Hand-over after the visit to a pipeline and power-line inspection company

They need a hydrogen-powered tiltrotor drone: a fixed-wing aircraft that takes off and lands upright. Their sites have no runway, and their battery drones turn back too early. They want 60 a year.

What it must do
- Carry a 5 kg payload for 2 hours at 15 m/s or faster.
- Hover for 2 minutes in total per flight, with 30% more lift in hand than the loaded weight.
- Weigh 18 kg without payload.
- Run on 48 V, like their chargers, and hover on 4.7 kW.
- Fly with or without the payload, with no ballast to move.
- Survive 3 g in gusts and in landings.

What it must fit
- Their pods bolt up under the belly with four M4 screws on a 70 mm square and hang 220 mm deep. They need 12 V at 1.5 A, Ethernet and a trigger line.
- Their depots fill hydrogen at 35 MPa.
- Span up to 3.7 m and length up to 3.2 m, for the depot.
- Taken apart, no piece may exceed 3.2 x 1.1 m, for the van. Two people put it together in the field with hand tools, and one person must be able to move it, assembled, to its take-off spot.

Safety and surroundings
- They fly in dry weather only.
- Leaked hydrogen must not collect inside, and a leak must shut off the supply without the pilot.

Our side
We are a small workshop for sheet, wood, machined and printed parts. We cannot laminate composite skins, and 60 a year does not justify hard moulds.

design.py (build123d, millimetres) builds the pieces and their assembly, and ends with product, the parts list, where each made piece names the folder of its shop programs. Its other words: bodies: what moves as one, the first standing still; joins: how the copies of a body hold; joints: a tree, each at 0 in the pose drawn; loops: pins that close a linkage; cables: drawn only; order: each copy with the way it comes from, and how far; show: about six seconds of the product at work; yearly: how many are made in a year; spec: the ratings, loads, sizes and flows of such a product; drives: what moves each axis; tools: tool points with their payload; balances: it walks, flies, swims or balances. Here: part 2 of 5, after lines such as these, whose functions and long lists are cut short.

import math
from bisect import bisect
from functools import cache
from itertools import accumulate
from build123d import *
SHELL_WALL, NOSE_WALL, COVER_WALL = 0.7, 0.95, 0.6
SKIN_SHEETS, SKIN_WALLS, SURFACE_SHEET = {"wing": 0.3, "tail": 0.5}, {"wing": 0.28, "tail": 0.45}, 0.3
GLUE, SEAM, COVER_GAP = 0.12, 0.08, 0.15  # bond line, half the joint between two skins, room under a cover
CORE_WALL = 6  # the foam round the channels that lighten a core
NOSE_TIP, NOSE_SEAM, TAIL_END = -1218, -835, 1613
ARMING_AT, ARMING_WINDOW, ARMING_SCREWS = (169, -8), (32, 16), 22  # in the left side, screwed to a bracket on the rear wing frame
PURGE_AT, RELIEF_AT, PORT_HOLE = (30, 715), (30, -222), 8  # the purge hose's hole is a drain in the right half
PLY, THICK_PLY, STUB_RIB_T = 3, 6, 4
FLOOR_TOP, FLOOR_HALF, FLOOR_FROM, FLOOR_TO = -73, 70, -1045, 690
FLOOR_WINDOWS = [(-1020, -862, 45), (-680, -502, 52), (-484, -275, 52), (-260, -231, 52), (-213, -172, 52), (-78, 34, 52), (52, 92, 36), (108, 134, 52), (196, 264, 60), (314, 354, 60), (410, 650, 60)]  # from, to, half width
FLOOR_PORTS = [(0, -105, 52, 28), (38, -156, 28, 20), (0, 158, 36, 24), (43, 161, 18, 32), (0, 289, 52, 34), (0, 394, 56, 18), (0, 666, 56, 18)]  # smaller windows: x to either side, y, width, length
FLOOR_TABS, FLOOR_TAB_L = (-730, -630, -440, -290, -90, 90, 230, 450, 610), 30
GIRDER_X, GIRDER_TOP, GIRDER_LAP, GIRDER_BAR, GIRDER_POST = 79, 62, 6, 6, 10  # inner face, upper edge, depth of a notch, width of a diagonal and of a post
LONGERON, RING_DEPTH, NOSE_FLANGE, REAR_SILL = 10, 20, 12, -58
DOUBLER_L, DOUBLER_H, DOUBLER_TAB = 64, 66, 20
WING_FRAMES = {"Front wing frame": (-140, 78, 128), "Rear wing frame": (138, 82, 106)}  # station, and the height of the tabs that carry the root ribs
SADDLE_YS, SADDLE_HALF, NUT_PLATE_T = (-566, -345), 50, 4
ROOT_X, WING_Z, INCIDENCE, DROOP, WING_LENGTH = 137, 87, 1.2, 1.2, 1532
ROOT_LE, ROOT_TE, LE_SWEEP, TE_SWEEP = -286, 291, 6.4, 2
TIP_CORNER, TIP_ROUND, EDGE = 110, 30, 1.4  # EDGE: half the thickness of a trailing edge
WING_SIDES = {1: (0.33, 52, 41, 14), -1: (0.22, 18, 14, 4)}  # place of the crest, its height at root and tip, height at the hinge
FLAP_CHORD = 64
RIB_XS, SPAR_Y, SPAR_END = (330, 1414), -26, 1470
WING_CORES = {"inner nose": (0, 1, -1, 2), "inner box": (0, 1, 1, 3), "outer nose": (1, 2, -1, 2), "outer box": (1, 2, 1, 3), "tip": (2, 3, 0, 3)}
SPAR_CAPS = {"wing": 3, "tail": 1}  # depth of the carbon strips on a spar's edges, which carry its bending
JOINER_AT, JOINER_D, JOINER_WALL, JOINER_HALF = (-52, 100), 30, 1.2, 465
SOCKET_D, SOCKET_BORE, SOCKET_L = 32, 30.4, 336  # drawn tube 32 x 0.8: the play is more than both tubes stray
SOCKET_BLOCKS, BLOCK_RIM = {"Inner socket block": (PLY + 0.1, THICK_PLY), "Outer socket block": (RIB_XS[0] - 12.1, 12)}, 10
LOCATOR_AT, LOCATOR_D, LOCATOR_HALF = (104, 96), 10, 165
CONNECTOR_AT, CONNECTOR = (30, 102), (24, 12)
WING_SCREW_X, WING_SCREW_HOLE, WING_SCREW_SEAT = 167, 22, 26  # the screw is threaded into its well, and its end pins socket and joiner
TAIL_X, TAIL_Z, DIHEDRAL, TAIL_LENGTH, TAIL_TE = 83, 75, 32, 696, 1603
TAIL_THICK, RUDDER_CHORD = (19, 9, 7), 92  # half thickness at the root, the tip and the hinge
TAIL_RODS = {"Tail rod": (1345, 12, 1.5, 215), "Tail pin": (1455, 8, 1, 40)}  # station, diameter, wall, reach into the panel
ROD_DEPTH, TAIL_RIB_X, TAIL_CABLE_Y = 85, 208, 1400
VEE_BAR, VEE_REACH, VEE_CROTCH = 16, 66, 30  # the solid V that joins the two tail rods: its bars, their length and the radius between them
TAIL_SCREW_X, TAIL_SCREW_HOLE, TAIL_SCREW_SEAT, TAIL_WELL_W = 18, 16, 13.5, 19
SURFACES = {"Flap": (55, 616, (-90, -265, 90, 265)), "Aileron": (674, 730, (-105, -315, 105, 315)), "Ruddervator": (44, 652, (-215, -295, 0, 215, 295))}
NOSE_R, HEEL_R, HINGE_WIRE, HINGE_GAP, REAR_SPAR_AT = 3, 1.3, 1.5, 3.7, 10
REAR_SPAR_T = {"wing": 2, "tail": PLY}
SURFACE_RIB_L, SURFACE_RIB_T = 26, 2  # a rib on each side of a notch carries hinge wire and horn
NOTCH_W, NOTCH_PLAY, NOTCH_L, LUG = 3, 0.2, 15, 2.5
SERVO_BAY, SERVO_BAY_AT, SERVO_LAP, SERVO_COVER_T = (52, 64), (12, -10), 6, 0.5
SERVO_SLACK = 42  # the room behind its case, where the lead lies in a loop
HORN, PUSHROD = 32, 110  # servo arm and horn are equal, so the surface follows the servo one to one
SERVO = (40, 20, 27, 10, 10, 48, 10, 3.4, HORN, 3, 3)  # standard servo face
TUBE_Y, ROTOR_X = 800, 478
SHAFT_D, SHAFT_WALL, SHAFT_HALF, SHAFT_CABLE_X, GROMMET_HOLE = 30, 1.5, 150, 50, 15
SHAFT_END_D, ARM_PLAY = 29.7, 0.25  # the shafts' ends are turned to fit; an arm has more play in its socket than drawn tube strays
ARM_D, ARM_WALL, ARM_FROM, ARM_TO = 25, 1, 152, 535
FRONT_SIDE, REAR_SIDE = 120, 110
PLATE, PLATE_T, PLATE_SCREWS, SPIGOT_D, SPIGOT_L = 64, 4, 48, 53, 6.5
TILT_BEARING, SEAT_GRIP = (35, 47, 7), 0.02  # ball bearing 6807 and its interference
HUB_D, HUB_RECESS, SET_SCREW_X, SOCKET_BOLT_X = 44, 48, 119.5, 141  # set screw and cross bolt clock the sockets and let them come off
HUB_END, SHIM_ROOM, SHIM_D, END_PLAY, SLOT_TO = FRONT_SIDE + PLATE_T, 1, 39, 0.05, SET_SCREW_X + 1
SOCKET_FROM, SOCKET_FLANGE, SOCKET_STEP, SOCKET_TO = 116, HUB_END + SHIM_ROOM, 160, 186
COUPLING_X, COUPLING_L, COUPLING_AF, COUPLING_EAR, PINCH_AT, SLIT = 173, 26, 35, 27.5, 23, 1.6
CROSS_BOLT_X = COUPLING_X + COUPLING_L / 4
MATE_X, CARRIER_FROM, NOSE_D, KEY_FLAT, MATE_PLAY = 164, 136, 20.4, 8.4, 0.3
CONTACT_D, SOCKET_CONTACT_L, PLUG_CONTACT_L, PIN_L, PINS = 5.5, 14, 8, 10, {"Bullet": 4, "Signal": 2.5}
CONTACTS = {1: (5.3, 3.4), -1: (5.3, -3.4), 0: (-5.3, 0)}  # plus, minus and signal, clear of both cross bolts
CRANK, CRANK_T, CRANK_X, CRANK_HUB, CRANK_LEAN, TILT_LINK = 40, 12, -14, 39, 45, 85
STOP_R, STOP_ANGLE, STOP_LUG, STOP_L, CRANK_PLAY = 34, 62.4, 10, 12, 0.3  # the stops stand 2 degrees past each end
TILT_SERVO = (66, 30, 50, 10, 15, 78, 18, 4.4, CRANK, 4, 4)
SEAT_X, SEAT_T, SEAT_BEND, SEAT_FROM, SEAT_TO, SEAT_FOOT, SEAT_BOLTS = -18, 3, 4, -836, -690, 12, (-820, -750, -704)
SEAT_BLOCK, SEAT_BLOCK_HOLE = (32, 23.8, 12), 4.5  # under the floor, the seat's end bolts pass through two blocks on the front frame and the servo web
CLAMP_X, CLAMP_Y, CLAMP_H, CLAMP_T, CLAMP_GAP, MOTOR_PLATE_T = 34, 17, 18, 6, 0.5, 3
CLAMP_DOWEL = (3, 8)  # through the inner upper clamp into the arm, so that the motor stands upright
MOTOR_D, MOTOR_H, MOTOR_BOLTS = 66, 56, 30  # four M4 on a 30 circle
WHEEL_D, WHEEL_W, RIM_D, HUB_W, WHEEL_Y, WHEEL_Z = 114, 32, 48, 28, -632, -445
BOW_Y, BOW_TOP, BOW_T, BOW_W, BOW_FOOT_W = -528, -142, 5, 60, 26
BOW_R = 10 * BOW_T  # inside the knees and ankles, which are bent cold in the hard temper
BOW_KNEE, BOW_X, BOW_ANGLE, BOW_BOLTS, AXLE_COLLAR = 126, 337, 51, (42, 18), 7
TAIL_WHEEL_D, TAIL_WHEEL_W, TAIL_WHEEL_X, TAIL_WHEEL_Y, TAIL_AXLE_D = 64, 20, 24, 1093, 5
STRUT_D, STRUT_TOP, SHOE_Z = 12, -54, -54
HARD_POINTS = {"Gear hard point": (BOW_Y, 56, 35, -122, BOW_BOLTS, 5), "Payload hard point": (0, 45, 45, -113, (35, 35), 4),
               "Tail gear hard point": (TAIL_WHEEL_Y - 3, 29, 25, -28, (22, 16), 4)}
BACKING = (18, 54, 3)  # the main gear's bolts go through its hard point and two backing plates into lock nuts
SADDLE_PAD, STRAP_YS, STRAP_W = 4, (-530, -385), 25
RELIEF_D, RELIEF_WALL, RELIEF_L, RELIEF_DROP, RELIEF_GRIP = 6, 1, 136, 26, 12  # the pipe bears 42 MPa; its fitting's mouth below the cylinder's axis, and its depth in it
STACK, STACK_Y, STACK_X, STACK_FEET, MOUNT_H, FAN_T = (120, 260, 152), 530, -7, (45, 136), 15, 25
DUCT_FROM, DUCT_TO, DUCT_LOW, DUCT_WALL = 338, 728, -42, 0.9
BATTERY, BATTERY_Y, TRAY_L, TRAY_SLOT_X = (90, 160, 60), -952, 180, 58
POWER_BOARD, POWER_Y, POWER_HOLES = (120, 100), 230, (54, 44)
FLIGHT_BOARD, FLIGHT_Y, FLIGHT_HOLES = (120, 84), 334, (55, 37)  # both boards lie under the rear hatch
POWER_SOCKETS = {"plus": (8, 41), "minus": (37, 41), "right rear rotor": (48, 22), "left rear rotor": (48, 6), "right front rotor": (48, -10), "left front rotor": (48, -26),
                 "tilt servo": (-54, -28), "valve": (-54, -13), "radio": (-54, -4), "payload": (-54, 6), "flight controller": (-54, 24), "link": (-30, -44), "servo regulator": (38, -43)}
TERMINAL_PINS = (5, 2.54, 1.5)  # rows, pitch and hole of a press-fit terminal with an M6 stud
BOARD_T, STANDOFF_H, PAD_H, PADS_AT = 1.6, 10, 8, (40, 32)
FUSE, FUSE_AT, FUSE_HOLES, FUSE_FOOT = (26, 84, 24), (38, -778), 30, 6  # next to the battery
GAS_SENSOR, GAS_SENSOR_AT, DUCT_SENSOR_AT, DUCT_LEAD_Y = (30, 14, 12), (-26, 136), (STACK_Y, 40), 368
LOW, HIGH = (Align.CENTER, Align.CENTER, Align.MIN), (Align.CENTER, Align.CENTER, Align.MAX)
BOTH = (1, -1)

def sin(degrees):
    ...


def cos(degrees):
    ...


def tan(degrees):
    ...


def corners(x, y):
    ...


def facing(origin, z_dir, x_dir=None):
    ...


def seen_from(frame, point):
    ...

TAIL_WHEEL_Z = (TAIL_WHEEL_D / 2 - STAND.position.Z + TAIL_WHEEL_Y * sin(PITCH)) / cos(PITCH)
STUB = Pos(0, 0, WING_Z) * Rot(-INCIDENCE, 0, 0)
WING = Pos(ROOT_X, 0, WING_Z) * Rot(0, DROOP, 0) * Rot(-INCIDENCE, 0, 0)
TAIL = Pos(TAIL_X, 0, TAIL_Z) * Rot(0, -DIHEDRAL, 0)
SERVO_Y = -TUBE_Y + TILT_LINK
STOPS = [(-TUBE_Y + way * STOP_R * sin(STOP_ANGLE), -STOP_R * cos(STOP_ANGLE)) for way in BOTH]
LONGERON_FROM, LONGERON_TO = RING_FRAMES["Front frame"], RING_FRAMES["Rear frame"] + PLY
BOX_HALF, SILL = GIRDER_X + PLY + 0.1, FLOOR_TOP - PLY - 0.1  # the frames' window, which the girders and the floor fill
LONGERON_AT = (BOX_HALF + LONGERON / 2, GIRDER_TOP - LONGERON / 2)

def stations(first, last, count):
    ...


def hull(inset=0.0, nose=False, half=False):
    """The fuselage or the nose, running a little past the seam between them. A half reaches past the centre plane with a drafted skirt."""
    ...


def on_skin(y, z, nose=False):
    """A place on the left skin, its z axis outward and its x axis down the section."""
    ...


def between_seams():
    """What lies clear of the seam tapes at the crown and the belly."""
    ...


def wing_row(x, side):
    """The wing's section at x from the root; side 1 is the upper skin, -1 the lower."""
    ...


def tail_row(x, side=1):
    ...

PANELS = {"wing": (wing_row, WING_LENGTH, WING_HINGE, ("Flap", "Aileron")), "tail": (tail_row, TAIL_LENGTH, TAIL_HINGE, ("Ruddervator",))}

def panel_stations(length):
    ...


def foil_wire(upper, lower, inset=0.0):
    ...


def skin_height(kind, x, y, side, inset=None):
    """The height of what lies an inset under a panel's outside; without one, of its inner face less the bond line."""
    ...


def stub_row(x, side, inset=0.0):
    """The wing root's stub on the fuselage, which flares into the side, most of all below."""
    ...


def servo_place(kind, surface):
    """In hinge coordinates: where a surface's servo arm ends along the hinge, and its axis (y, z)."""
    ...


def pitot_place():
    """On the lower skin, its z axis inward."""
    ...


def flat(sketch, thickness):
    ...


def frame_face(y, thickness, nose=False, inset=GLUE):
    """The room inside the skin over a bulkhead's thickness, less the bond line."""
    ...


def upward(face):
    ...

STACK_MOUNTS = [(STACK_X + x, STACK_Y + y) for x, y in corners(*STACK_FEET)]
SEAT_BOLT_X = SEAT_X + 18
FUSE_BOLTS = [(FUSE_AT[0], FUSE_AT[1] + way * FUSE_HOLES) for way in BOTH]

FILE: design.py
def make_floor():
    with BuildSketch() as sketch:
        with Locations((0, (FLOOR_FROM + FLOOR_TO) / 2)):
            RectangleRounded(2 * FLOOR_HALF, FLOOR_TO - FLOOR_FROM, 2)
        with Locations((0, (NOSE_SEAM + FLOOR_TO) / 2)):
            Rectangle(2 * GIRDER_X - 0.2, FLOOR_TO - NOSE_SEAM)
        with Locations([(0, y) for y in FLOOR_TABS]):
            Rectangle(2 * (GIRDER_X + PLY) - 0.2, FLOOR_TAB_L)
        with Locations([(side * (FLOOR_HALF + 10), y) for side in BOTH for y in STRAP_YS]):
            RectangleRounded(20, STRAP_W + 5, 2, mode=Mode.SUBTRACT)
        for first, last, half in FLOOR_WINDOWS:
            with Locations((0, (first + last) / 2)):
                RectangleRounded(2 * half, last - first, 10, mode=Mode.SUBTRACT)
        for x, y, *size in FLOOR_PORTS:
            with Locations((x, y), (-x, y)):
                RectangleRounded(*size, 6, mode=Mode.SUBTRACT)
        with Locations((-40, FUSE_AT[1])):  # beside the servo seat
            RectangleRounded(44, 150, 10, mode=Mode.SUBTRACT)
        with Locations(STACK_MOUNTS + FUSE_BOLTS + [(SEAT_BOLT_X, y) for y in SEAT_BOLTS] + [(side * TRAY_SLOT_X, BATTERY_Y) for side in BOTH]):
            Circle(2.25, mode=Mode.SUBTRACT)
        with Locations([(x, POWER_Y + y) for x, y in corners(*POWER_HOLES)]):
            Circle(1.7, mode=Mode.SUBTRACT)
        with Locations(RELIEF_AT):  # steadies the relief pipe
            Circle(RELIEF_D / 2 + 0.5, mode=Mode.SUBTRACT)
    return flat(sketch.sketch, PLY)


def make_seat_block():
    with BuildSketch() as sketch:
        Rectangle(*SEAT_BLOCK[:2])
        Circle(SEAT_BLOCK_HOLE / 2, mode=Mode.SUBTRACT)
    return flat(sketch.sketch, SEAT_BLOCK[2])


def make_longeron():
    with BuildPart() as part:
        Box(LONGERON, LONGERON, LONGERON_TO - LONGERON_FROM, align=LOW)
    return part.part


def make_doubler():
    with BuildSketch() as sketch:
        Rectangle(DOUBLER_L - 0.2, DOUBLER_H)
        Rectangle(DOUBLER_L + 2 * PLY - 0.2, DOUBLER_TAB)
        Circle(SPIGOT_D / 2 + 0.5, mode=Mode.SUBTRACT)  # the two plates line up on their shaft before their screws are tightened
        with GridLocations(PLATE_SCREWS, PLATE_SCREWS, 2, 2):
            Circle(2.25, mode=Mode.SUBTRACT)
    return flat(sketch.sketch, THICK_PLY)


def make_nut_plate():
    with BuildSketch() as sketch:
        Circle(SPIGOT_D / 2 + 3)
        for way in BOTH:
            SlotCenterToCenter(PLATE_SCREWS / cos(45), 11, rotation=way * 45)
        Circle(SPIGOT_D / 2 - 0.5, mode=Mode.SUBTRACT)
        with GridLocations(PLATE_SCREWS, PLATE_SCREWS, 2, 2):
            Circle(2, mode=Mode.SUBTRACT)  # tapped M4
    return flat(sketch.sketch, NUT_PLATE_T)


def make_hard_point(name):
    y, half, length, top, pitches, thread = HARD_POINTS[name]
    with BuildPart() as part:
        add(hull(SHELL_WALL + GLUE).moved(Pos(0, -y, -top)))
        Box(2 * half, 2 * length - 0.2, 40, align=HIGH, mode=Mode.INTERSECT)
        add(between_seams().moved(Pos(0, -y, -top)), mode=Mode.INTERSECT)
        with BuildSketch():
            RectangleRounded(2 * pitches[0] - 18, 2 * length - 20, 5)
            if name == "Payload hard point":
                RectangleRounded(2 * half - 12, 2 * pitches[1] - 18, 5)
        extrude(amount=-40, mode=Mode.SUBTRACT)
        with Locations(corners(*pitches)):
            if name == "Gear hard point":
                Hole(thread / 2 + 0.25, 40)
            else:
                CounterBoreHole(thread / 2 + 0.25, thread / 2 + 0.5, 2 * thread - 1, 40)  # for brass inserts, with 1 of room under them
    return part.part


def make_gear_backing_plate():
    with BuildSketch() as sketch:
        RectangleRounded(*BACKING[:2], 5)
        with GridLocations(1, 2 * BOW_BOLTS[1], 1, 2):
            Circle(2.75, mode=Mode.SUBTRACT)
    return flat(sketch.sketch, BACKING[2])


def make_payload_web():
    _, half, _, top, *_ = HARD_POINTS["Payload hard point"]
    side = [(half, top + GLUE), (BOX_HALF + 10, SILL - 14), (BOX_HALF + 10, SILL + 24), (BOX_HALF, SILL + 24), (BOX_HALF, SILL)]
    with BuildSketch() as sketch:
        Polygon(*side, *[(-x, z) for x, z in side[::-1]], align=None)
        with Locations((0, (top + SILL) / 2)):
            SlotOverall(70, 16, mode=Mode.SUBTRACT)
    return flat(sketch.sketch, PLY)


def make_gear_pad():
    with BuildPart() as part:
        with BuildSketch():
            RectangleRounded(2 * BOW_BOLTS[0] + 28, BOW_W, 8)
            RectangleRounded(2 * BOW_BOLTS[0] - 20, BOW_W - 20, 5, mode=Mode.SUBTRACT)
            with Locations(corners(*BOW_BOLTS)):
                Circle(2.75, mode=Mode.SUBTRACT)
        extrude(amount=20)
        add(hull(-GLUE / 2).moved(Pos(0, -BOW_Y, -BOW_TOP)), mode=Mode.SUBTRACT)
    return part.part


def make_tail_gear_shoe():
    y, _, _, _, pitches, _ = HARD_POINTS["Tail gear hard point"]
    with BuildPart() as part:
        with BuildSketch():
            RectangleRounded(*(2 * pitch + 12 for pitch in pitches), 6)
            with Locations(corners(*pitches)):
                Circle(2.25, mode=Mode.SUBTRACT)
        extrude(amount=30)
        add(hull(-GLUE / 2).moved(Pos(0, -y, -SHOE_Z)), mode=Mode.SUBTRACT)
        with Locations((0, TAIL_WHEEL_Y - y, 0)):
            Cone(10, 13, 26, align=HIGH)
            Cylinder(STRUT_D / 2 + 0.1, 26, align=HIGH, mode=Mode.SUBTRACT)
    return part.part


VEE_APEX = TAIL_Z - TAIL_X * tan(DIHEDRAL)  # where the axes of the two tail rods meet
VEE_MOUTHS = [facing((side * VEE_REACH * cos(DIHEDRAL), VEE_APEX + VEE_REACH * sin(DIHEDRAL), VEE_BAR / 2), (side * cos(DIHEDRAL), sin(DIHEDRAL), 0)) for side in BOTH]
VEE_BORE = (TAIL_RODS["Tail rod"][1] + 0.2, VEE_REACH + ROD_DEPTH - TAIL_X / cos(DIHEDRAL))  # diameter and depth


def vee_outline():
    half = VEE_BAR / 2
    end = [(VEE_REACH * cos(DIHEDRAL) + way * half * sin(DIHEDRAL), VEE_APEX + VEE_REACH * sin(DIHEDRAL) - way * half * cos(DIHEDRAL)) for way in BOTH]
    with BuildSketch() as sketch:
        Polygon((0, VEE_APEX - half / cos(DIHEDRAL)), *end, (0, VEE_APEX + half / cos(DIHEDRAL)), *[(-x, z) for x, z in end[::-1]], align=None)
        fillet(sketch.vertices().filter_by(lambda v: abs(v.X) < 1).sort_by(Axis.Y)[-1], VEE_CROTCH)
        fillet(sketch.vertices().sort_by(Axis.Y)[0], half)
    return sketch.sketch


def make_tail_rod_socket():
    """A solid V, bonded between two bulkheads, that carries the tail's bending from one rod to the other."""
    radius, depth = VEE_BORE[0] / 2, VEE_BORE[1]
    with BuildPart() as part:
        extrude(vee_outline(), VEE_BAR, dir=(0, 0, 1))
        with Locations(VEE_MOUTHS):
            CounterSinkHole(radius, radius + 0.5, depth, 90)
        with Locations([mouth * Pos(0, 0, -depth) for mouth in VEE_MOUTHS]):
            Cone(0, radius, radius / tan(59), align=HIGH, mode=Mode.SUBTRACT)  # the drill's point
    return part.part


def make_tail_pin_socket():
    """A hoop inside the tail cone with two bars for the pins, which only set the panels' angle."""
    y, d, *_ = TAIL_RODS["Tail pin"]
    mouths = [sided(TAIL * facing((-ROD_DEPTH, 0, 0), (1, 0, 0), (0, 1, 0)), side) for side in BOTH]
    with BuildPart() as part:
        Box(200, d + 4, 300)
        extrude(Plane.XZ * frame_face(y, 0, inset=2.8), d, both=True, mode=Mode.SUBTRACT)
        with Locations([mouth * Pos(0, 0, -14) for mouth in mouths]):
            Box(d + 4, d + 4, ROD_DEPTH + 14, align=LOW)
        add(hull(SHELL_WALL + GLUE).moved(Pos(0, -y, 0)), mode=Mode.INTERSECT)
        add(between_seams().moved(Pos(0, -y, 0)), mode=Mode.INTERSECT)
        for mouth in mouths:
            with BuildSketch(mouth):
                RegularPolygon(d / 2 + 0.1, 8, major_radius=False, rotation=22.5)
            extrude(amount=ROD_DEPTH, mode=Mode.SUBTRACT)
    return part.part


DUCT_X = BOX_HALF
STACK_Z = FLOOR_TOP + MOUNT_H
FAN_YS, FAN_Z, FAN = (-55, 55), 63, 92


def make_air_duct():
    top = LONGERON_AT[1] - LONGERON / 2 - 0.1
    with BuildPart() as part:
        with BuildSketch(Plane.YZ.offset(DUCT_X)):
            with Locations(((DUCT_FROM + DUCT_TO) / 2, (DUCT_LOW + top) / 2)):
                RectangleRounded(DUCT_TO - DUCT_FROM, top - DUCT_LOW, 10)
        extrude(amount=50)
        offset(amount=-DUCT_WALL, openings=part.faces().sort_by(Axis.X)[-1])
        add(hull(SHELL_WALL + GLUE), mode=Mode.INTERSECT)
        with Locations([facing((DUCT_X, STACK_Y + y, STACK_Z + FAN_Z), (1, 0, 0)) for y in FAN_YS]):
            Cylinder(FAN / 2 - 4, 6, mode=Mode.SUBTRACT)
        with Locations(facing((DUCT_X, DUCT_LEAD_Y, DUCT_SENSOR_AT[1]), (1, 0, 0))):  # for the sensor's lead
            Cylinder(2, 6, mode=Mode.SUBTRACT)
    return part.part


def make_arming_bracket():
    """Its face lies on z = 0 against the skin, with x down and y aft. Two cheeks and a foot tie it to the rear wing frame."""
    (length, width), wall, deep = ARMING_WINDOW, 2, 33
    place = on_skin(*ARMING_AT) * Pos(0, 0, -SHELL_WALL - GLUE)
    half, end = width / 2 + 2 * wall, ARMING_SCREWS + 5
    with BuildPart() as part:
        with BuildSketch(Plane.YZ):
            Polygon((-end - 5, 0), (-end - 5, -deep), (-end + 2, -deep), (end, -3 * wall), (end, 0), align=None)
        extrude(amount=half, both=True)
        with Locations((0, wall - end, -wall)):
            Box(2 * (half - wall), 2 * end, deep, align=(Align.CENTER, Align.MIN, Align.MAX), mode=Mode.SUBTRACT)
        with GridLocations(1, 2 * ARMING_SCREWS, 1, 2):
            Cylinder(4.5, 3 * wall, align=HIGH)
            CounterBoreHole(1.7, 2, 5, deep / 4)  # for brass inserts
        with BuildSketch():
            RectangleRounded(width, length, 3.5)
        extrude(amount=-wall, mode=Mode.SUBTRACT)
        split(bisect_by=Plane(place.inverse() * facing((0, WING_FRAMES["Rear wing frame"][0] + PLY + 0.1, 0), AFT)))
    return part.part


def make_battery_tray():
    with BuildSketch() as sketch:
        RectangleRounded(2 * FLOOR_HALF, TRAY_L, 10)
        RectangleRounded(BATTERY[0] - 14, TRAY_L - 36, 15, mode=Mode.SUBTRACT)
        with GridLocations(2 * TRAY_SLOT_X - 8, 108, 2, 2):
            SlotOverall(56, 16, rotation=90, mode=Mode.SUBTRACT)
        with GridLocations(2 * TRAY_SLOT_X, 1, 2, 1):  # the tray slides to trim the balance
            SlotOverall(36, 4.5, rotation=90, mode=Mode.SUBTRACT)
    return flat(sketch.sketch, PLY)


def make_board(size, holes, terminals=()):
    count, pitch, pin = TERMINAL_PINS
    with BuildSketch() as sketch:
        RectangleRounded(*size, 3)
        with Locations(corners(*holes)):
            Circle(1.6, mode=Mode.SUBTRACT)
        for name in terminals:
            with Locations(POWER_SOCKETS[name]):
                with GridLocations(pitch, pitch, count, count):
                    Circle(pin / 2, mode=Mode.SUBTRACT)
    return flat(sketch.sketch, BOARD_T)


def make_damped_plate():
    with BuildSketch() as sketch:
        RectangleRounded(*FLIGHT_BOARD, 5)
        RectangleRounded(FLIGHT_BOARD[0] - 24, FLIGHT_BOARD[1] - 36, 8, mode=Mode.SUBTRACT)
        with Locations(corners(*FLIGHT_HOLES)):
            Circle(1.7, mode=Mode.SUBTRACT)
    return flat(sketch.sketch, PLY)


def make_damping_pad():
    with BuildSketch() as sketch:
        RectangleRounded(20, 14, 2)
    return flat(sketch.sketch, PAD_H)


# ======== Inside the wing and the tail. A rib's sketch is the panel's y and z
RIB_PLANE = facing((0, 0, 0), (1, 0, 0), (0, 1, 0))


def rib_face(kind, x):
    rows = [(0, *PANELS[kind][0](x, side)[1:]) for side in BOTH]
    return upward(Face(foil_wire(*rows, SKIN_WALLS[kind] + GLUE)).moved(RIB_PLANE.inverse()))


def rib_window(kind, x, first, last, rim=7):
    """A lightening hole that follows both skins."""
    places = stations(first, last, 4)
    top, bottom = (Edge.make_spline([Vector(y, skin_height(kind, x, y, side) - side * rim) for y in places]) for side in BOTH)
    return upward(Face(Wire([top, bottom, Edge.make_line(top @ 0, bottom @ 0), Edge.make_line(top @ 1, bottom @ 1)])))


def rear_spar_y(kind, x):
    """The front face of the rear spar."""
    hinge = PANELS[kind][2]
    return hinge.position.Y + x * tan(hinge.orientation.Z) - REAR_SPAR_AT - REAR_SPAR_T[kind] - 0.1


def in_wing(x, at):
    """Where a line across the fuselage meets the wing's section at x (y, z)."""
    return tuple(seen_from(WING, (ROOT_X + x, *at)))[1:]


def root_holes(place, sliding):
    """The holes of a root rib for joiner, locating tube and connector."""
    with BuildSketch() as sketch:
        with Locations(place(JOINER_AT)):
            Circle((SOCKET_D / 2 + 0.2 if sliding else JOINER_D / 2 + 0.1))
        with Locations(place(LOCATOR_AT)):
            Circle(LOCATOR_D / 2 + (0.2 if sliding else 0.1))
        with Locations(place(CONNECTOR_AT)):
            Rectangle(CONNECTOR[0] + 0.2, CONNECTOR[1] + (0.4 if sliding else 0.2), rotation=INCIDENCE)
    return sketch.sketch


def make_stub_rib():
    rows = [(0, *stub_row(ROOT_X - 1, side)[1:]) for side in BOTH]
    with BuildSketch() as sketch:
        add(upward(Face(foil_wire(*rows, SHELL_WALL + GLUE)).moved(RIB_PLANE.inverse())))
        Rectangle(700, 200, mode=Mode.INTERSECT)
        with Locations((ROOT_TE - 25, 0)):
            Rectangle(100, 100, align=(Align.MIN, Align.CENTER), mode=Mode.SUBTRACT)
        add(root_holes(lambda at: tuple(seen_from(STUB, (0, *at)))[1:], False), mode=Mode.SUBTRACT)
        add([rib_window("wing", 0, *bay, rim) for *bay, rim in ((-268, -152, 5), (-24, 10, 11), (50, 90, 10), (152, 235, 5))], mode=Mode.SUBTRACT)
        with Locations((-104, 16)):  # a round hole where the shear is greatest
            Circle(18, mode=Mode.SUBTRACT)
    return flat(sketch.sketch, STUB_RIB_T)


def spar_height(x, side):
    return side * min(side * skin_height("wing", x, SPAR_Y + dy * PLY / 2, side) for dy in BOTH)


def make_wing_rib(x):
    """x = 0 is the root rib. It and the last rib run on to the trailing edge; the others end at the rear spar."""
    _, lead, trail, *_ = wing_row(x, 1)
    end = rear_spar_y("wing", x) if 0 < x < RIB_XS[-1] else trail - 20
    with BuildSketch() as sketch:
        add(rib_face("wing", x + PLY))
        with Locations((end, 0)):
            Rectangle(200, 200, align=(Align.MIN, Align.CENTER), mode=Mode.SUBTRACT)
        if x:
            with Locations((SPAR_Y, 15)):
                Rectangle(PLY + 0.2, 100, align=(Align.CENTER, Align.MAX), mode=Mode.SUBTRACT)
            with Locations((SPAR_Y, spar_height(x + PLY, 1) - SPAR_CAPS["wing"] - 0.5)):
                Rectangle(PLY + 0.2, 10, align=(Align.CENTER, Align.MIN), mode=Mode.SUBTRACT)
            bays = [(lead + 30, SPAR_Y - (56 if x < SOCKET_L else 14)), (SPAR_Y + 14, 85), (95, trail - FLAP_CHORD - 45)]
        else:
            add(root_holes(lambda at: in_wing(PLY / 2, at), True), mode=Mode.SUBTRACT)
            bays = [(lead + 22, -180), (-172, -84), (50, 88), (120, 225)]
        if 0 < x < SOCKET_L:
            with Locations(in_wing(x + PLY / 2, JOINER_AT)):
                Circle(SOCKET_D / 2 + 0.2, mode=Mode.SUBTRACT)
        add([rib_window("wing", x, *bay) for bay in bays], mode=Mode.SUBTRACT)
    return flat(sketch.sketch, PLY)


def socket_block_outline(name):
    """Ahead of the spar, narrowing round the socket."""
    x, thickness = SOCKET_BLOCKS[name]
    y, z = in_wing(x + thickness / 2, JOINER_AT)
    front, back = y - SOCKET_D / 2 - BLOCK_RIM, SPAR_Y - PLY / 2 - 0.1
    with BuildSketch() as sketch:
        Polygon((back, z - 60), (back, z + 60), (front, z + 12), (front, z - 12), align=None)
    return sketch.sketch


def make_socket_block(name):
    x, thickness = SOCKET_BLOCKS[name]
    with BuildSketch() as sketch:
        add(rib_face("wing", x + thickness))
        add(socket_block_outline(name), mode=Mode.INTERSECT)
        with Locations(in_wing(x + thickness / 2, JOINER_AT)):
            Circle(SOCKET_D / 2 + 0.2, mode=Mode.SUBTRACT)
    return flat(sketch.sketch, thickness)


def spar_face(upper, lower):
    """What lies between two lines along the wing's spar, each given by its skin and its depth below it."""
    places = stations(PLY + 0.1, SPAR_END, 12)
    top, bottom = (Edge.make_spline([Vector(x, spar_height(x, side) - side * depth) for x in places]) for side, depth in (upper, lower))
    return upward(Face(Wire([top, bottom, Edge.make_line(top @ 0, bottom @ 0), Edge.make_line(top @ 1, bottom @ 1)])))


def make_wing_spar_cap(side):
    """A straight strip, drawn as it lies along the spar's edge."""
    return flat(spar_face((side, 0), (side, SPAR_CAPS["wing"])), PLY)


def make_wing_spar():
    with BuildSketch() as sketch:
        add(spar_face(*((side, SPAR_CAPS["wing"] + 0.05) for side in BOTH)))
        with Locations([(x + PLY / 2, 15) for x in RIB_XS]):
            Rectangle(PLY + 0.2, 100, align=(Align.CENTER, Align.MIN), mode=Mode.SUBTRACT)
        for k in range(1, 12):  # the slots grow as the shear falls
            with Locations((RIB_XS[0] + 90 * k, 15)):
                SlotOverall(64 + k, 32, mode=Mode.SUBTRACT)
    return flat(sketch.sketch, PLY)

def hinge_places(surface):
    start, length, notches = SURFACES[surface]
    return [start + length / 2 + notch for notch in notches[1:]]


TAIL_SPAR_ENDS = (PLY + 0.1, TAIL_LENGTH - 10)


def make_tail_spar_cap():
    with BuildPart() as part:
        Box(TAIL_SPAR_ENDS[1] - TAIL_SPAR_ENDS[0], PLY, SPAR_CAPS["tail"])
    return part.part


def make_rear_spar(kind):
    """Its sketch is along the hinge and up from it."""
    _, _, hinge, surfaces = PANELS[kind]
    first, last = (PLY - 0.3, RIB_XS[-1] + 0.3) if kind == "wing" else TAIL_SPAR_ENDS
    inset = SKIN_WALLS[kind] + GLUE + (SPAR_CAPS[kind] + 0.05 if kind == "tail" else 0)
    heights = [(x, skin_height(kind, x, rear_spar_y(kind, x) + REAR_SPAR_T[kind], side, inset) - hinge.position.Z) for x, side in ((first, -1), (last, -1), (last, 1), (first, 1))]
    with BuildSketch() as sketch:
        Polygon(*heights, align=None)
        with Locations([(x, -4) for surface in surfaces for x in hinge_places(surface)]):
            Rectangle(LUG + 0.2, 6.2, mode=Mode.SUBTRACT)
    return flat(sketch.sketch, REAR_SPAR_T[kind])


def servo_holes(servo):
    length, _, _, _, axis, along, across, *_ = servo
    return [(axis - length / 2 + x, y) for x, y in corners(along / 2, across / 2)]


def servo_rib_x(kind, surface):
    return servo_place(kind, surface)[0] - SERVO[3] - 2 - SERVO[9] - THICK_PLY


def make_servo_rib(kind, surface):
    """Its sketch is in hinge coordinates: it stands square to the hinge, against the rear spar."""
    hinge = PANELS[kind][2]
    _, y, z = servo_place(kind, surface)
    x = servo_rib_x(kind, surface) + THICK_PLY
    places = stations(y - 46, -REAR_SPAR_AT - REAR_SPAR_T[kind] - 0.1, 6)
    spots = [(hinge * Pos(x, at, 0)).position for at in places]
    with BuildSketch() as sketch:
        with BuildLine():
            top, bottom = (Spline(*[(at, skin_height(kind, p.X, p.Y, side) - hinge.position.Z) for at, p in zip(places, spots)]) for side in BOTH)
            Line(top @ 0, bottom @ 0)
            Line(top @ 1, bottom @ 1)
        make_face()
        with Locations((y + SERVO[4] - SERVO[0] / 2, z)):
            Rectangle(SERVO[0] + 0.4, SERVO[1] + 0.4, mode=Mode.SUBTRACT)
        with Locations([(y + dy, z + dz) for dy, dz in servo_holes(SERVO)]):
            Circle(1, mode=Mode.SUBTRACT)  # pilot holes
        with Locations((y + 56, z - 2)):
            SlotOverall(62, 14 if kind == "wing" else 10, mode=Mode.SUBTRACT)
    return flat(sketch.sketch, THICK_PLY)


def make_servo_cover():
    with BuildSketch() as sketch:
        RectangleRounded(*(size + 2 * SERVO_LAP for size in SERVO_BAY), 8)
        with Locations((-1 - SERVO_BAY_AT[0], -SERVO_BAY_AT[1])):  # the arm's slot
            RectangleRounded(18, 40, 5, mode=Mode.SUBTRACT)
    return flat(sketch.sketch, SERVO_COVER_T)


def make_tail_rib(x):
    with BuildSketch() as sketch:
        add(rib_face("tail", x + PLY + 2))
        with Locations((rear_spar_y("tail", x) if x else TAIL_TE - 25, 0)):
            Rectangle(200, 200, align=(Align.MIN, Align.CENTER), mode=Mode.SUBTRACT)
        for y, d, _, reach in TAIL_RODS.values():
            if reach > x:
                with Locations((y, 0)):
                    Circle(d / 2 + 0.1, mode=Mode.SUBTRACT)
        with Locations((TAIL_CABLE_Y, 0)):
            SlotOverall(50, 12, mode=Mode.SUBTRACT)
        if not x:
            add(rib_window("tail", x, 1195, 1318), mode=Mode.SUBTRACT)
    return flat(sketch.sketch, PLY)


@cache
def core_form(kind):
    """The room inside both skins of a panel, less the bond line."""
    row_at, length, *_ = PANELS[kind]
    return Solid.make_loft([foil_wire(*((x - 0.4 * x / length, *row_at(x, side)[1:]) for side in BOTH), SKIN_WALLS[kind] + GLUE) for x in panel_stations(length)])


def channels(kind, ends, count):
    """Straight channels through a core. An end: its x, and from where to where the channels spread there."""
    def mouth(x, first, last, k):
        edges = stations(first, last + CORE_WALL, count)
        return rib_window(kind, x, edges[k], edges[k + 1] - CORE_WALL, CORE_WALL).outer_wire().moved(Pos(x, 0, 0) * RIB_PLANE)

    return [Solid.make_loft([mouth(*end, k) for end in ends], ruled=True) for k in range(count)]


def servo_lead(kind, surface):
    """In the panel: the corners of a servo's lead, from where it enters the pocket round its loop to the case."""
    _, y, z = servo_place(kind, surface)
    x, far = servo_rib_x(kind, surface) + THICK_PLY - SERVO[2], SERVO_SLACK - 8
    loop = [(far, -46), (far, 22), (12, 22), (12, -12)] if kind == "wing" else [(far, -1), (far, -42), (12, -42), (12, -12)]
    return [(PANELS[kind][2] * Pos(x - back, y + aft, z)).position for back, aft in (*loop, (0, -12))]


def servo_pocket(kind, surface):
    """The room for a servo and its lead, open from below and clear behind the whole window, and the slot for its rib."""
    (x, y, z), rib = servo_place(kind, surface), servo_rib_x(kind, surface)
    first, last = rib + THICK_PLY - SERVO[2] - SERVO_SLACK, x + SERVO_BAY_AT[0] + SERVO_BAY[0] / 2
    with BuildPart() as part:
        with Locations((first, y - 46.2, z + (13 if kind == "wing" else 40))):
            Box(last - first, 72, 80, align=(Align.MIN, Align.MIN, Align.MAX))
        with Locations((rib - GLUE, y - 46.2, 0)):
            Box(THICK_PLY + 2 * GLUE, 200, 200, align=(Align.MIN, Align.MIN, Align.CENTER))
    return part.part.moved(PANELS[kind][2])


def bracket_pockets(kind):
    """The room for the hinge brackets' tongues ahead of the rear spar."""
    with BuildPart() as part:
        with Locations([(x, -REAR_SPAR_AT, -4) for surface in PANELS[kind][3] for x in hinge_places(surface)]):
            Box(LUG + 2, 26, 8)
    return part.part.moved(PANELS[kind][2])


def core_plan(kind, first, last, ahead=None, behind=None):
    """A core from above: between two ribs, and between two lines that are given by their y at any x."""
    with BuildSketch() as sketch:
        Polygon(*[(x, ahead(x) if ahead else -400) for x in (first, last)], *[(x, behind(x) if behind else 1700) for x in (last, first)], align=None)
    return sketch.sketch


def make_wing_core(name, left):
    inner, outer, way, count = WING_CORES[name]
    first, last = (0, *RIB_XS)[inner] + PLY + GLUE, (0, *RIB_XS, WING_LENGTH - 2)[outer] - GLUE
    spar = SPAR_Y + way * (PLY / 2 + GLUE)
    lines = {-1: (None, lambda x: spar), 1: (lambda x: spar, lambda x: rear_spar_y("wing", x) - 0.1), 0: (None, lambda x: ROOT_TE + 20)}[way]
    with BuildPart() as part:
        add(core_form("wing"))
        extrude(core_plan("wing", first, last, *lines), 70, both=True, mode=Mode.INTERSECT)
        if way < 0:
            add(channels("wing", [(x, wing_row(x, 1)[1] + 15, spar - (CORE_WALL if inner else 54)) for x in (first - 1, last + 1)], count), mode=Mode.SUBTRACT)
        elif way > 0:
            add(channels("wing", [(x, spar + CORE_WALL, rear_spar_y("wing", x) - 16) for x in (first - 1, last + 1)], count), mode=Mode.SUBTRACT)
            add([servo_pocket("wing", surface) for surface in PANELS["wing"][3]] + [bracket_pockets("wing")], mode=Mode.SUBTRACT)
            corner, *_ = servo_lead("wing", PANELS["wing"][3][inner])
            with Locations(facing(corner, (0, -1, 0))):  # the leads run in the first channel
                Cylinder(5, corner.Y - CONNECTOR_AT[0], align=LOW, mode=Mode.SUBTRACT)
            if left and inner:
                with Locations(pitot_place()):
                    Cylinder(5, 30, mode=Mode.SUBTRACT)
        else:
            with Locations((SPAR_END + GLUE, SPAR_Y, 0)):
                Box(200, PLY + 2 * GLUE, 200, align=(Align.MAX, Align.CENTER, Align.CENTER), mode=Mode.SUBTRACT)
            ends = (first - 1, WING_LENGTH - TIP_ROUND)
            add(channels("wing", [(x, SPAR_Y + CORE_WALL + PLY, rear_spar_y("wing", x) - CORE_WALL) for x in ends], count), mode=Mode.SUBTRACT)
        if way < 0 and not inner:
            with Locations(WING.inverse() * Pos(WING_SCREW_X, *JOINER_AT)):
                Cylinder(SOCKET_D / 2 + 0.2, 2 * SOCKET_L, rotation=(0, 90, 0), mode=Mode.SUBTRACT)
                Cylinder(WING_SCREW_HOLE / 2 + 2.2, 70, align=LOW, mode=Mode.SUBTRACT)
            for block, (x, thickness) in SOCKET_BLOCKS.items():
                extrude(Plane.YZ.offset(x - GLUE) * socket_block_outline(block).moved(Pos(-GLUE, 0)), thickness + 2 * GLUE, dir=(1, 0, 0), mode=Mode.SUBTRACT)
                with Locations((x - GLUE, SPAR_Y, 0)):
                    Box(thickness + 2 * GLUE, 2 * PLY, 200, align=(Align.MIN, Align.CENTER, Align.CENTER), mode=Mode.SUBTRACT)
        if not left:
            mirror(about=Plane.YZ, mode=Mode.REPLACE)
    return part.part


def make_tail_core(outer):
    """The inner core's bore leads the tail rod to the hole in the rib."""
    first, last = (TAIL_RIB_X + PLY + GLUE, TAIL_LENGTH - 2) if outer else (PLY + GLUE, TAIL_RIB_X - GLUE)
    with BuildPart() as part:
        add(core_form("tail"))
        extrude(core_plan("tail", first, last, None, lambda x: rear_spar_y("tail", x) - 0.1), 70, both=True, mode=Mode.INTERSECT)
        add(bracket_pockets("tail"), mode=Mode.SUBTRACT)
        for y, d, _, reach in TAIL_RODS.values():
            with Locations(facing((reach + 2, y, 0), (1, 0, 0))):
                Cylinder(d / 2 + 0.2, reach + 2, align=HIGH, mode=Mode.SUBTRACT)
        if outer:
            ends = (first - 1, TAIL_LENGTH - 90)
            add(channels("tail", [(x, tail_row(x)[1] + 32, rear_spar_y("tail", x) - 42) for x in ends], 2), mode=Mode.SUBTRACT)
        else:
            add(channels("tail", [(x, tail_row(x)[1] + 32, TAIL_RODS["Tail rod"][0] - 20) for x in (first - 1, last + 1)], 1), mode=Mode.SUBTRACT)
            add(servo_pocket("tail", "Ruddervator"), mode=Mode.SUBTRACT)
            with Locations(facing((0, TAIL_CABLE_Y, 0), (1, 0, 0))):
                Cylinder(6, servo_rib_x("tail", "Ruddervator"), align=LOW, mode=Mode.SUBTRACT)
            with Locations((TAIL_SCREW_X, TAIL_RODS["Tail rod"][0], 0)):
                Box(2 * (TAIL_SCREW_X - PLY) + 0.4, TAIL_WELL_W + 0.4, 60, mode=Mode.SUBTRACT)
    return part.part


def make_tube(name):
    """A sawn tube along z."""
    d, wall, length, holes = TUBES[name]
    with BuildPart() as part:
        add(turned([(d / 2 - wall, length), (d / 2 - wall, 0), *tube_end(name, 0), *tube_end(name, 1)[::-1]]))
        for z, size, through, turn in holes:
            with Locations(facing((0, 0, z), (-sin(turn), cos(turn), 0))):
                Cylinder(size / 2, d + 2, align=Align.CENTER if through else LOW, mode=Mode.SUBTRACT)
    return part.part


def tube_end(name, end):
    """A tube's outside (radius, z) from its near (0) or far (1) end inward: as sawn, or turned to size with a lead-in."""
    d, _, length, _ = TUBES[name]
    size, reach, ends = TURNED_ENDS.get(name, (d, 0, ()))
    points = [(size / 2 - 0.5, 0), (size / 2, 1), (size / 2, reach), (d / 2, reach)] if end in ends else [(d / 2, 0)]
    return [(r, length - z if end else z) for r, z in points]


GROMMET_ANGLES = {-1: CRANK_LEAN - 180, 1: 90}  # a shaft's turn about its axis: the grommet looks aft and down in front, ahead at the rear


def shaft_holes(end):
    return [(SHAFT_HALF + SHAFT_CABLE_X, GROMMET_HOLE, False, 0), *((SHAFT_HALF + side * SOCKET_BOLT_X, 4.1, True, -GROMMET_ANGLES[end]) for side in BOTH)]


# A tube: diameter, wall, length, holes. A hole: its place along the tube, its diameter, whether it goes through both walls, and its turn from +y
TUBES = {
    "Wing joiner": (JOINER_D, JOINER_WALL, 2 * JOINER_HALF, [(JOINER_HALF + side * WING_SCREW_X, 5.3, False, 0) for side in BOTH]),
    "Locating tube": (LOCATOR_D, 0.8, 2 * LOCATOR_HALF, []),
    "Wing socket": (SOCKET_D, (SOCKET_D - SOCKET_BORE) / 2, SOCKET_L, [(WING_SCREW_X - ROOT_X, 5.3, False, 0)]),
    "Tail rod": (*TAIL_RODS["Tail rod"][1:3], ROD_DEPTH + TAIL_RODS["Tail rod"][3], [(ROD_DEPTH + TAIL_SCREW_X, 4.3, False, 0)]),
    "Tail pin": (*TAIL_RODS["Tail pin"][1:3], ROD_DEPTH + TAIL_RODS["Tail pin"][3], []),
    "Tilt shaft": (SHAFT_D, SHAFT_WALL, 2 * SHAFT_HALF, [(SHAFT_HALF + CRANK_X + CRANK_T / 2, 4.1, True, 0), *shaft_holes(-1)]),
    "Rear shaft": (SHAFT_D, SHAFT_WALL, 2 * SHAFT_HALF, shaft_holes(1)),
    "Rotor arm": (ARM_D, ARM_WALL, ARM_TO - ARM_FROM, [(CROSS_BOLT_X - ARM_FROM, 3.1, True, 0), (ROTOR_X - CLAMP_X - ARM_FROM, CLAMP_DOWEL[0] + 0.1, False, 0)]),
    "Tail strut": (STRUT_D, 1.5, round(STRUT_TOP - TAIL_WHEEL_Z) + 9, [(STRUT_TOP - TAIL_WHEEL_Z, TAIL_AXLE_D + 0.1, True, 0)]),
    "Relief pipe": (RELIEF_D, RELIEF_WALL, RELIEF_L, []),
}
# Diameter, length, and which ends
TURNED_ENDS = {**dict.fromkeys(("Tilt shaft", "Rear shaft"), (SHAFT_END_D, SHAFT_HALF - SOCKET_FROM + 0.2, (0, 1))),
               "Tail rod": (TAIL_RODS["Tail rod"][1] - 0.1, 20, (1,))}


def make_wing_screw_well():
    top = WING_SCREW_SEAT + 8.5
    with BuildPart() as part:
        with Locations((0, 0, 11)):
            Cylinder(WING_SCREW_HOLE / 2 + 2, top - 11, align=LOW)
        Cylinder(SOCKET_D / 2 + 0.1, 40, rotation=(0, 90, 0), mode=Mode.SUBTRACT)
        with Locations((0, 0, top)):
            CounterBoreHole(2.65, WING_SCREW_HOLE / 2, top - WING_SCREW_SEAT)
        with Locations((0, 0, WING_SCREW_SEAT)):
            Hole(3, 9)  # for a brass insert
    return part.part


def make_tail_screw_well():
    top = TAIL_SCREW_SEAT + 2
    with BuildPart() as part:
        with Locations((0, 0, -10)):
            Box(2 * (TAIL_SCREW_X - PLY - 0.1), TAIL_WELL_W, top + 10, align=LOW)
        Cylinder(TAIL_RODS["Tail rod"][1] / 2 + 0.1, 40, rotation=(0, 90, 0), mode=Mode.SUBTRACT)
        with Locations((0, 0, top)):
            CounterBoreHole(2.5, TAIL_SCREW_HOLE / 2, top - TAIL_SCREW_SEAT, top)  # for a brass insert
    return part.part


# ======== Control surfaces, about their hinge
def surface_corners(kind):
    """A surface's section (aft, up), with sharp corners: from the top of its trailing edge over the nose and the heel to the bottom of that edge."""
    chord, top, bottom = (FLAP_CHORD, WING_SIDES[1][3], WING_SIDES[-1][3]) if kind == "wing" else (RUDDER_CHORD, TAIL_THICK[2], TAIL_THICK[2])
    axis, edge = top - NOSE_R, SURFACE_SHEET + GLUE / 2
    upper, heel, lower = Vector(chord, edge - axis), Vector(6.5, 0.5 - bottom - axis), Vector(chord, -edge - axis)
    back, chin = (math.degrees(math.atan2(p.Y, p.X) + way * math.acos(NOSE_R / p.length)) for p, way in zip((upper, heel), BOTH))
    middle = (back + chin + 360) / 2
    return upper, Vector(cos(middle), sin(middle)) * NOSE_R / cos(middle - back), heel, lower


def underside_angle(kind):
    _, _, heel, lower = surface_corners(kind)
    return math.degrees(math.atan2(lower.Y - heel.Y, lower.X - heel.X))


def surface_room(kind, inset):
    """What lies an inset inside a surface's outside, as far aft as its two sides stay apart."""
    upper, nose, heel, lower = surface_corners(kind)
    with BuildSketch() as sketch:
        Polygon(upper, nose, heel, lower, align=None)
        if inset:
            offset(amount=-inset, kind=Kind.INTERSECTION)
        for corner, radius in ((nose, NOSE_R), (heel, HEEL_R)):
            fillet(sketch.vertices().sort_by_distance(corner)[0], radius - inset)
    return sketch.sketch


def make_surface(kind, surface):
    """One sheet, folded hot round the nose and the heel, and bonded to its core and along its trailing edge."""
    _, length, notches = SURFACES[surface]
    upper, _, _, lower = surface_corners(kind)
    with BuildPart() as part:
        with BuildSketch(Plane.YZ):
            add(surface_room(kind, 0))
            add(surface_room(kind, SURFACE_SHEET), mode=Mode.SUBTRACT)
            with Locations((upper + lower) / 2):
                Rectangle(3, GLUE, mode=Mode.SUBTRACT)
        extrude(amount=length / 2, both=True)
        with BuildSketch(Plane.XY.rotated((underside_angle(kind), 0, 0))):
            with Locations([(x, 0) for x in notches]):
                SlotOverall(2 * NOTCH_L, NOTCH_W + NOTCH_PLAY, rotation=90)
        extrude(amount=20, both=True, mode=Mode.SUBTRACT)
    return part.part


def make_surface_core(kind, surface):
    _, length, notches = SURFACES[surface]
    with BuildPart() as part:
        with BuildSketch(Plane.YZ):
            add(surface_room(kind, SURFACE_SHEET + GLUE))
            with Locations((HINGE_WIRE / 2 + 0.1, 0)):
                Rectangle(surface_corners(kind)[0].X - 10, 40, align=(Align.MIN, Align.CENTER), mode=Mode.INTERSECT)
        extrude(amount=length / 2, both=True)
        with Locations([(x, 0, 0) for x in notches]):
            Box(NOTCH_W + NOTCH_PLAY + 2 * SURFACE_RIB_T + 0.2, 2 * SURFACE_RIB_L + 0.2, 40, mode=Mode.SUBTRACT)
    return part.part


def make_surface_rib(kind):
    with BuildSketch() as sketch:
        add(surface_room(kind, SURFACE_SHEET + GLUE))
        Rectangle(2 * SURFACE_RIB_L, 40, mode=Mode.INTERSECT)
        Circle(HINGE_WIRE / 2 + 0.05, mode=Mode.SUBTRACT)
    return flat(sketch.sketch, SURFACE_RIB_T)


def make_hinge_wire(surface):
    with BuildPart() as part:
        Cylinder(HINGE_WIRE / 2, SURFACES[surface][1])
    return part.part


def make_hinge_bracket():
    spar = -REAR_SPAR_AT
    with BuildSketch() as sketch:
        with BuildLine():
            Polyline((0, 2.8), (-3, 2), (spar, 1.5), (spar, -1), (spar - 12, -1), (spar - 12, -7), (spar, -7), (spar, -9), (spar + 3, -9), (0, -2.8))
            ThreePointArc((0, -2.8), (2.8, 0), (0, 2.8))
        make_face()
        Circle(HINGE_WIRE / 2 + 0.05, mode=Mode.SUBTRACT)
    return flat(sketch.sketch, LUG)


def make_horn():
    with BuildSketch() as sketch:
        with BuildLine():
            Polyline((-2, -2), (6.5, -14.5), (-3.5, -HORN + 2.8))
            ThreePointArc((-3.5, -HORN + 2.8), (-2.5, -HORN - 3.7), (3.7, -HORN - 2.6))
            Polyline((3.7, -HORN - 2.6), (NOTCH_L - 3, -17), (NOTCH_L - 3, 0), (0, 2.8))
            ThreePointArc((0, 2.8), (-2.5, 1.3), (-2, -2))
        make_face()
        Circle(HINGE_WIRE / 2 + 0.05, mode=Mode.SUBTRACT)
        with Locations((0, -HORN)):
            Circle(1.5, mode=Mode.SUBTRACT)  # tapped M3
    return flat(sketch.sketch, NOTCH_W)


# ======== Cross tubes and tilt drive. Round pieces have z along the tube, outward, and y up
def flanged_plate(hub):
    """The bearing housing of the front tube or, with a hub, the holder of the rear tube."""
    bore, outside, width = TILT_BEARING
    with BuildPart() as part:
        with BuildSketch():
            RectangleRounded(PLATE, PLATE, 6)
            with GridLocations(PLATE_SCREWS, PLATE_SCREWS, 2, 2):
                Circle(2.25, mode=Mode.SUBTRACT)
        extrude(amount=PLATE_T)
        Cylinder(SPIGOT_D / 2, SPIGOT_L, align=HIGH)
        if hub:
            Cylinder(HUB_D / 2, HUB_END - REAR_SIDE, align=LOW)
            Cylinder(bore / 2, 60, mode=Mode.SUBTRACT)
            with Locations((0, 0, 1)):
                Cylinder(HUB_RECESS / 2, 20, align=HIGH, mode=Mode.SUBTRACT)
            with Locations(facing((0, 0, SET_SCREW_X - REAR_SIDE), (0, 1, 0))):
                Cylinder(2, HUB_D, align=LOW, mode=Mode.SUBTRACT)  # tapped M4
        else:
            with Locations((0, 0, PLATE_T)):
                CounterBoreHole(outside / 2 - 1.5, (outside - SEAT_GRIP) / 2, width)  # N7 seat of a 6807 bearing
        chamfer(part.edges().filter_by(GeomType.CIRCLE).group_by(Axis.Z)[-1].sort_by(SortBy.RADIUS).filter_by(lambda e: e.radius > 10)[0], 0.4)
    return part.part


def make_side_plate():
    return flanged_plate(False)


def make_rear_hub():
    return flanged_plate(True)


SEAT_R, ARM_BORE = (TILT_BEARING[0] - 0.03) / 2, ARM_D + ARM_PLAY
SOCKET_OUTSIDE = [(SEAT_R - 0.5, SOCKET_FROM), (SEAT_R, SOCKET_FROM + 0.5), (SEAT_R, SOCKET_FLANGE), (19, SOCKET_FLANGE), (19, SOCKET_FLANGE + 3), (16.5, SOCKET_FLANGE + 5.5),
                  (16.5, SOCKET_STEP - 7), (14.98, SOCKET_STEP), (14.98, SOCKET_TO - 0.5), (14.48, SOCKET_TO)]
SOCKET_INSIDE = [(ARM_BORE / 2 + 0.5, SOCKET_TO), (ARM_BORE / 2, SOCKET_TO - 0.5), (ARM_BORE / 2, SHAFT_HALF + 0.2), (SHAFT_END_D / 2 + 0.03, SHAFT_HALF + 0.2),
                 (SHAFT_END_D / 2 + 0.03, SOCKET_FROM + 0.5), (SHAFT_END_D / 2 + 0.53, SOCKET_FROM)]
SOCKET_WAIST = SOCKET_OUTSIDE[5][0]


def turned(profile):
    """A round piece from its half section (radius, z)."""
    with BuildPart() as part:
        with BuildSketch(Plane.XZ):
            Polygon(*profile, align=None)
        revolve(axis=Axis.Z)
    return part.part


def set_screw_slot():
    """The rear hub's set screw passes here. The slot is open to the socket's end."""
    with BuildSketch(Plane.XZ) as sketch:
        with Locations((0, (SOCKET_FROM - 3 + SLOT_TO) / 2)):
            SlotCenterToCenter(SLOT_TO - SOCKET_FROM + 3, 4.1, rotation=90)
    return sketch.sketch


def make_arm_socket():
    with BuildPart() as part:
        add(turned(SOCKET_OUTSIDE + SOCKET_INSIDE))
        with Locations((0, 0, CROSS_BOLT_X)):
            Cylinder(1.55, 40, rotation=(90, 0, 0), mode=Mode.SUBTRACT)
        with Locations((0, 0, SOCKET_BOLT_X)):
            Cylinder(2.05, 40, rotation=(90, 0, 0), mode=Mode.SUBTRACT)
        extrude(set_screw_slot(), 20, dir=(0, 1, 0), mode=Mode.SUBTRACT)
    return part.part


COUPLING_STEP, EAR_HALF = SOCKET_TO - COUPLING_X + 0.2, COUPLING_AF / 2 * tan(22.5)
PINCH_ZS = (COUPLING_L / 4, COUPLING_L * 3 / 4)


def coupling_outline():
    with BuildSketch() as sketch:
        RegularPolygon(COUPLING_AF / 2, 8, major_radius=False, rotation=22.5)
        Rectangle(COUPLING_EAR, 2 * EAR_HALF, align=(Align.MAX, Align.CENTER))
        fillet(sketch.vertices().filter_by(lambda v: v.X > 1 - COUPLING_EAR), 5.2)
    return sketch.sketch


def make_arm_coupling(left):
    with BuildPart() as part:
        extrude(coupling_outline(), COUPLING_L, dir=(0, 0, 1))
        Cylinder(ARM_D / 2 + 0.02, COUPLING_L, align=LOW, mode=Mode.SUBTRACT)
        Cylinder(SHAFT_D / 2, COUPLING_STEP, align=LOW, mode=Mode.SUBTRACT)
        Box(COUPLING_EAR, SLIT, COUPLING_L, align=(Align.MAX, Align.CENTER, Align.MIN), mode=Mode.SUBTRACT)
        with Locations([facing((-PINCH_AT, 0, z), (0, 1, 0)) for z in PINCH_ZS]):
            Cylinder(2, 2 * EAR_HALF, mode=Mode.SUBTRACT)  # tapped M4 below the slit
            Cylinder(2.25, EAR_HALF, align=LOW, mode=Mode.SUBTRACT)
        with Locations((0, 0, CROSS_BOLT_X - COUPLING_X)):
            Cylinder(1.55, COUPLING_AF, rotation=(90, 0, 0), mode=Mode.SUBTRACT)
        if not left:
            mirror(about=Plane.YZ, mode=Mode.REPLACE)
    return part.part


def keyed_nose(play=0.0):
    """The section by which carrier and guide find each other; its flat lets them mate one way only."""
    with BuildSketch() as sketch:
        Circle(NOSE_D / 2 + play)
        with Locations((0, KEY_FLAT + play)):
            Rectangle(NOSE_D, NOSE_D, align=(Align.CENTER, Align.MIN), mode=Mode.SUBTRACT)
    return sketch.sketch


def make_lead_guide():
    bore, face = ARM_D / 2 - ARM_WALL - 0.1, MATE_X + MATE_PLAY - ARM_FROM
    with BuildPart() as part:
        add(turned([(0, -1.2), (bore + 0.9, -1.2), (bore + 0.9, -0.9), (bore, 0), (bore, face + PLUG_CONTACT_L), (0, face + PLUG_CONTACT_L)]))
        extrude(Plane.XY.offset(face) * keyed_nose(MATE_PLAY), face + 2, dir=(0, 0, -1), mode=Mode.SUBTRACT)
        with Locations(list(CONTACTS.values())):
            Hole(CONTACT_D / 2 + 0.1)
    return part.part


def make_contact_carrier():
    """Its z is the distance from the aircraft's middle, and the socket's cross bolt passes through its skirt."""
    seat, nose, skirt = SHAFT_D / 2 - SHAFT_WALL - 0.15, NOSE_D / 2, SOCKET_BOLT_X + 4
    bore = turned([(0, 0), (CONTACT_D / 2 + 0.1, 0), (CONTACT_D / 2 + 0.1, -SOCKET_CONTACT_L), (2, -SOCKET_CONTACT_L - 1), (2, skirt - MATE_X), (0, skirt - MATE_X)])
    with BuildPart() as part:
        add(turned([(seat - 1.3, CARRIER_FROM), (seat, CARRIER_FROM), (seat, skirt), (nose, skirt + seat - nose), (0, skirt + seat - nose), (0, skirt + 2), (seat - 3.3, skirt + 2), (seat - 1.3, skirt)]))
        extrude(Plane.XY.offset(MATE_X) * keyed_nose(), MATE_X - skirt - 2, dir=(0, 0, -1))
        chamfer(part.edges().group_by(Axis.Z)[-1], 0.6)
        with Locations([(x, y, MATE_X) for x, y in CONTACTS.values()]):
            add(bore, mode=Mode.SUBTRACT)
        with Locations((0, 0, SOCKET_BOLT_X)):
            Cylinder(2.15, SHAFT_D, rotation=(90, 0, 0), mode=Mode.SUBTRACT)
    return part.part


def crank_outline():
    half, eye, lug = CRANK_HUB / 2, 6.5, STOP_R + 5
    with BuildSketch() as sketch:
        Polygon((-lug, -STOP_LUG / 2), (-24, -STOP_LUG / 2), (-9, -half), (11, -half), (CRANK + eye, -eye + 2), (CRANK + eye, eye - 2),
                (11, half), (-9, half), (-24, STOP_LUG / 2), (-lug, STOP_LUG / 2), align=None)
        fillet(sketch.vertices().filter_by(lambda v: -lug + 1 < v.X < CRANK), 6)
        fillet(sketch.vertices().filter_by(lambda v: v.X > CRANK or v.X < -lug + 1), 3)
    return sketch.sketch


def make_crank():
    with BuildPart() as part:
        extrude(crank_outline(), CRANK_T, dir=(0, 0, 1))
        Hole((SHAFT_D + CRANK_PLAY) / 2)
        with Locations((CRANK, 0)):
            Hole(2)  # tapped M4
        with Locations(facing((0, 0, CRANK_T / 2), (0, 1, 0))):
            Cylinder(2, CRANK_HUB, mode=Mode.SUBTRACT)  # tapped M4 beyond the shaft
            Cylinder(2.05, CRANK_HUB, align=LOW, mode=Mode.SUBTRACT)
    return part.part


SEAT_HOLES = STOPS + [(SERVO_Y + y, z) for z, y in servo_holes(TILT_SERVO)]


def seat_web():
    """The upright part of the servo seat (y, z), above its bend."""
    low = FLOOR_TOP + SEAT_T + SEAT_BEND
    with BuildSketch() as sketch:
        Polygon((SEAT_FROM, low), (SEAT_TO, low), (SEAT_TO, 30), (SERVO_Y - 25, 30), (SERVO_Y - 45, -9), (SEAT_FROM, -9), align=None)
        fillet(sketch.vertices().filter_by(lambda v: v.Y > low + 1), 5)
        with Locations((-TUBE_Y, 0)):
            Circle(SHAFT_D / 2 + 4, mode=Mode.SUBTRACT)
        with Locations((SERVO_Y, TILT_SERVO[4] - TILT_SERVO[0] / 2)):
            Rectangle(TILT_SERVO[1] + 0.6, TILT_SERVO[0] + 0.6, mode=Mode.SUBTRACT)
        with Locations((-TUBE_Y + 10, -42)):
            SlotOverall(64, 22, mode=Mode.SUBTRACT)
    return sketch.sketch


def make_servo_seat():
    with BuildPart() as part:
        extrude(Plane.YZ.offset(SEAT_X - SEAT_T) * seat_web(), SEAT_T, dir=(1, 0, 0))
        with BuildSketch(Plane.XZ.offset(-SEAT_TO)):
            with Locations((SEAT_X + SEAT_BEND, FLOOR_TOP + SEAT_T + SEAT_BEND)):
                Circle(SEAT_T + SEAT_BEND)
                Circle(SEAT_BEND, mode=Mode.SUBTRACT)
                Rectangle(10, 10, align=Align.MAX, mode=Mode.INTERSECT)
            with Locations((SEAT_X + SEAT_BEND, FLOOR_TOP)):
                Rectangle(SEAT_FOOT - SEAT_X - SEAT_BEND, SEAT_T, align=Align.MIN)
        extrude(amount=SEAT_TO - SEAT_FROM)
        with Locations([(SEAT_BOLT_X, y, FLOOR_TOP) for y in SEAT_BOLTS]):
            Cylinder(2.25, 10, mode=Mode.SUBTRACT)
        with Locations([facing((SEAT_X, y, z), (1, 0, 0)) for y, z in SEAT_HOLES]):
            Cylinder(2.25, 10, mode=Mode.SUBTRACT)
    return part.part


MOTOR_HOLES = corners(MOTOR_BOLTS / 2 * cos(45), MOTOR_BOLTS / 2 * cos(45))


def make_motor_plate():
    with BuildSketch() as sketch:
        RectangleRounded(2 * CLAMP_X + 10, 2 * CLAMP_Y + 10, 3)
        Circle(MOTOR_D / 2 - 3)
        Circle(9, mode=Mode.SUBTRACT)
        with PolarLocations(MOTOR_BOLTS / 2 + 4, 4):  # for cooling air
            Circle(5, mode=Mode.SUBTRACT)
        with Locations(MOTOR_HOLES):
            Circle(2.25, mode=Mode.SUBTRACT)
        with Locations(corners(CLAMP_X, CLAMP_Y)):
            Circle(1.7, mode=Mode.SUBTRACT)
    return flat(sketch.sketch, MOTOR_PLATE_T)


def clamp_outline():
    half = CLAMP_Y + 4.5
    with BuildSketch() as sketch:
        with Locations((0, CLAMP_GAP)):
            Rectangle(2 * half, CLAMP_H - CLAMP_GAP, align=(Align.CENTER, Align.MIN))
        Circle(ARM_D / 2, mode=Mode.SUBTRACT)
    return sketch.sketch


def make_tube_clamp():
    with BuildPart() as part:
        extrude(clamp_outline(), CLAMP_T, dir=(0, 0, 1))
        with Locations([(side * CLAMP_Y, 0, CLAMP_T / 2) for side in BOTH]):
            Cylinder(1.7, 2 * CLAMP_H, rotation=(90, 0, 0), mode=Mode.SUBTRACT)
        with Locations((0, 0, CLAMP_T / 2)):  # reamed for the dowel
            Cylinder((CLAMP_DOWEL[0] - 0.02) / 2, 2 * CLAMP_H, rotation=(90, 0, 0), mode=Mode.SUBTRACT)
    return part.part


# ======== Landing gear
BOW_LEG = (BOW_X - BOW_KNEE) / cos(BOW_ANGLE)
BOW_ANKLE_Z = BOW_TOP - BOW_T / 2 - BOW_LEG * sin(BOW_ANGLE)
BOW_BENDS = (BOW_ANGLE, 90 - BOW_ANGLE)
WHEEL_X = BOW_X + BOW_T / 2 + AXLE_COLLAR + HUB_W / 2


def bow_leg_corners():
    """The sloping part of a leg between its bends (along it, y): it tapers and sweeps forward."""
    first, last = ((BOW_R + BOW_T / 2) * tan(angle / 2) for angle in BOW_BENDS)
    return [(first, BOW_Y + BOW_W / 2), (first, BOW_Y - BOW_W / 2), (BOW_LEG - last, WHEEL_Y - BOW_FOOT_W / 2), (BOW_LEG - last, WHEEL_Y + BOW_FOOT_W / 2)]
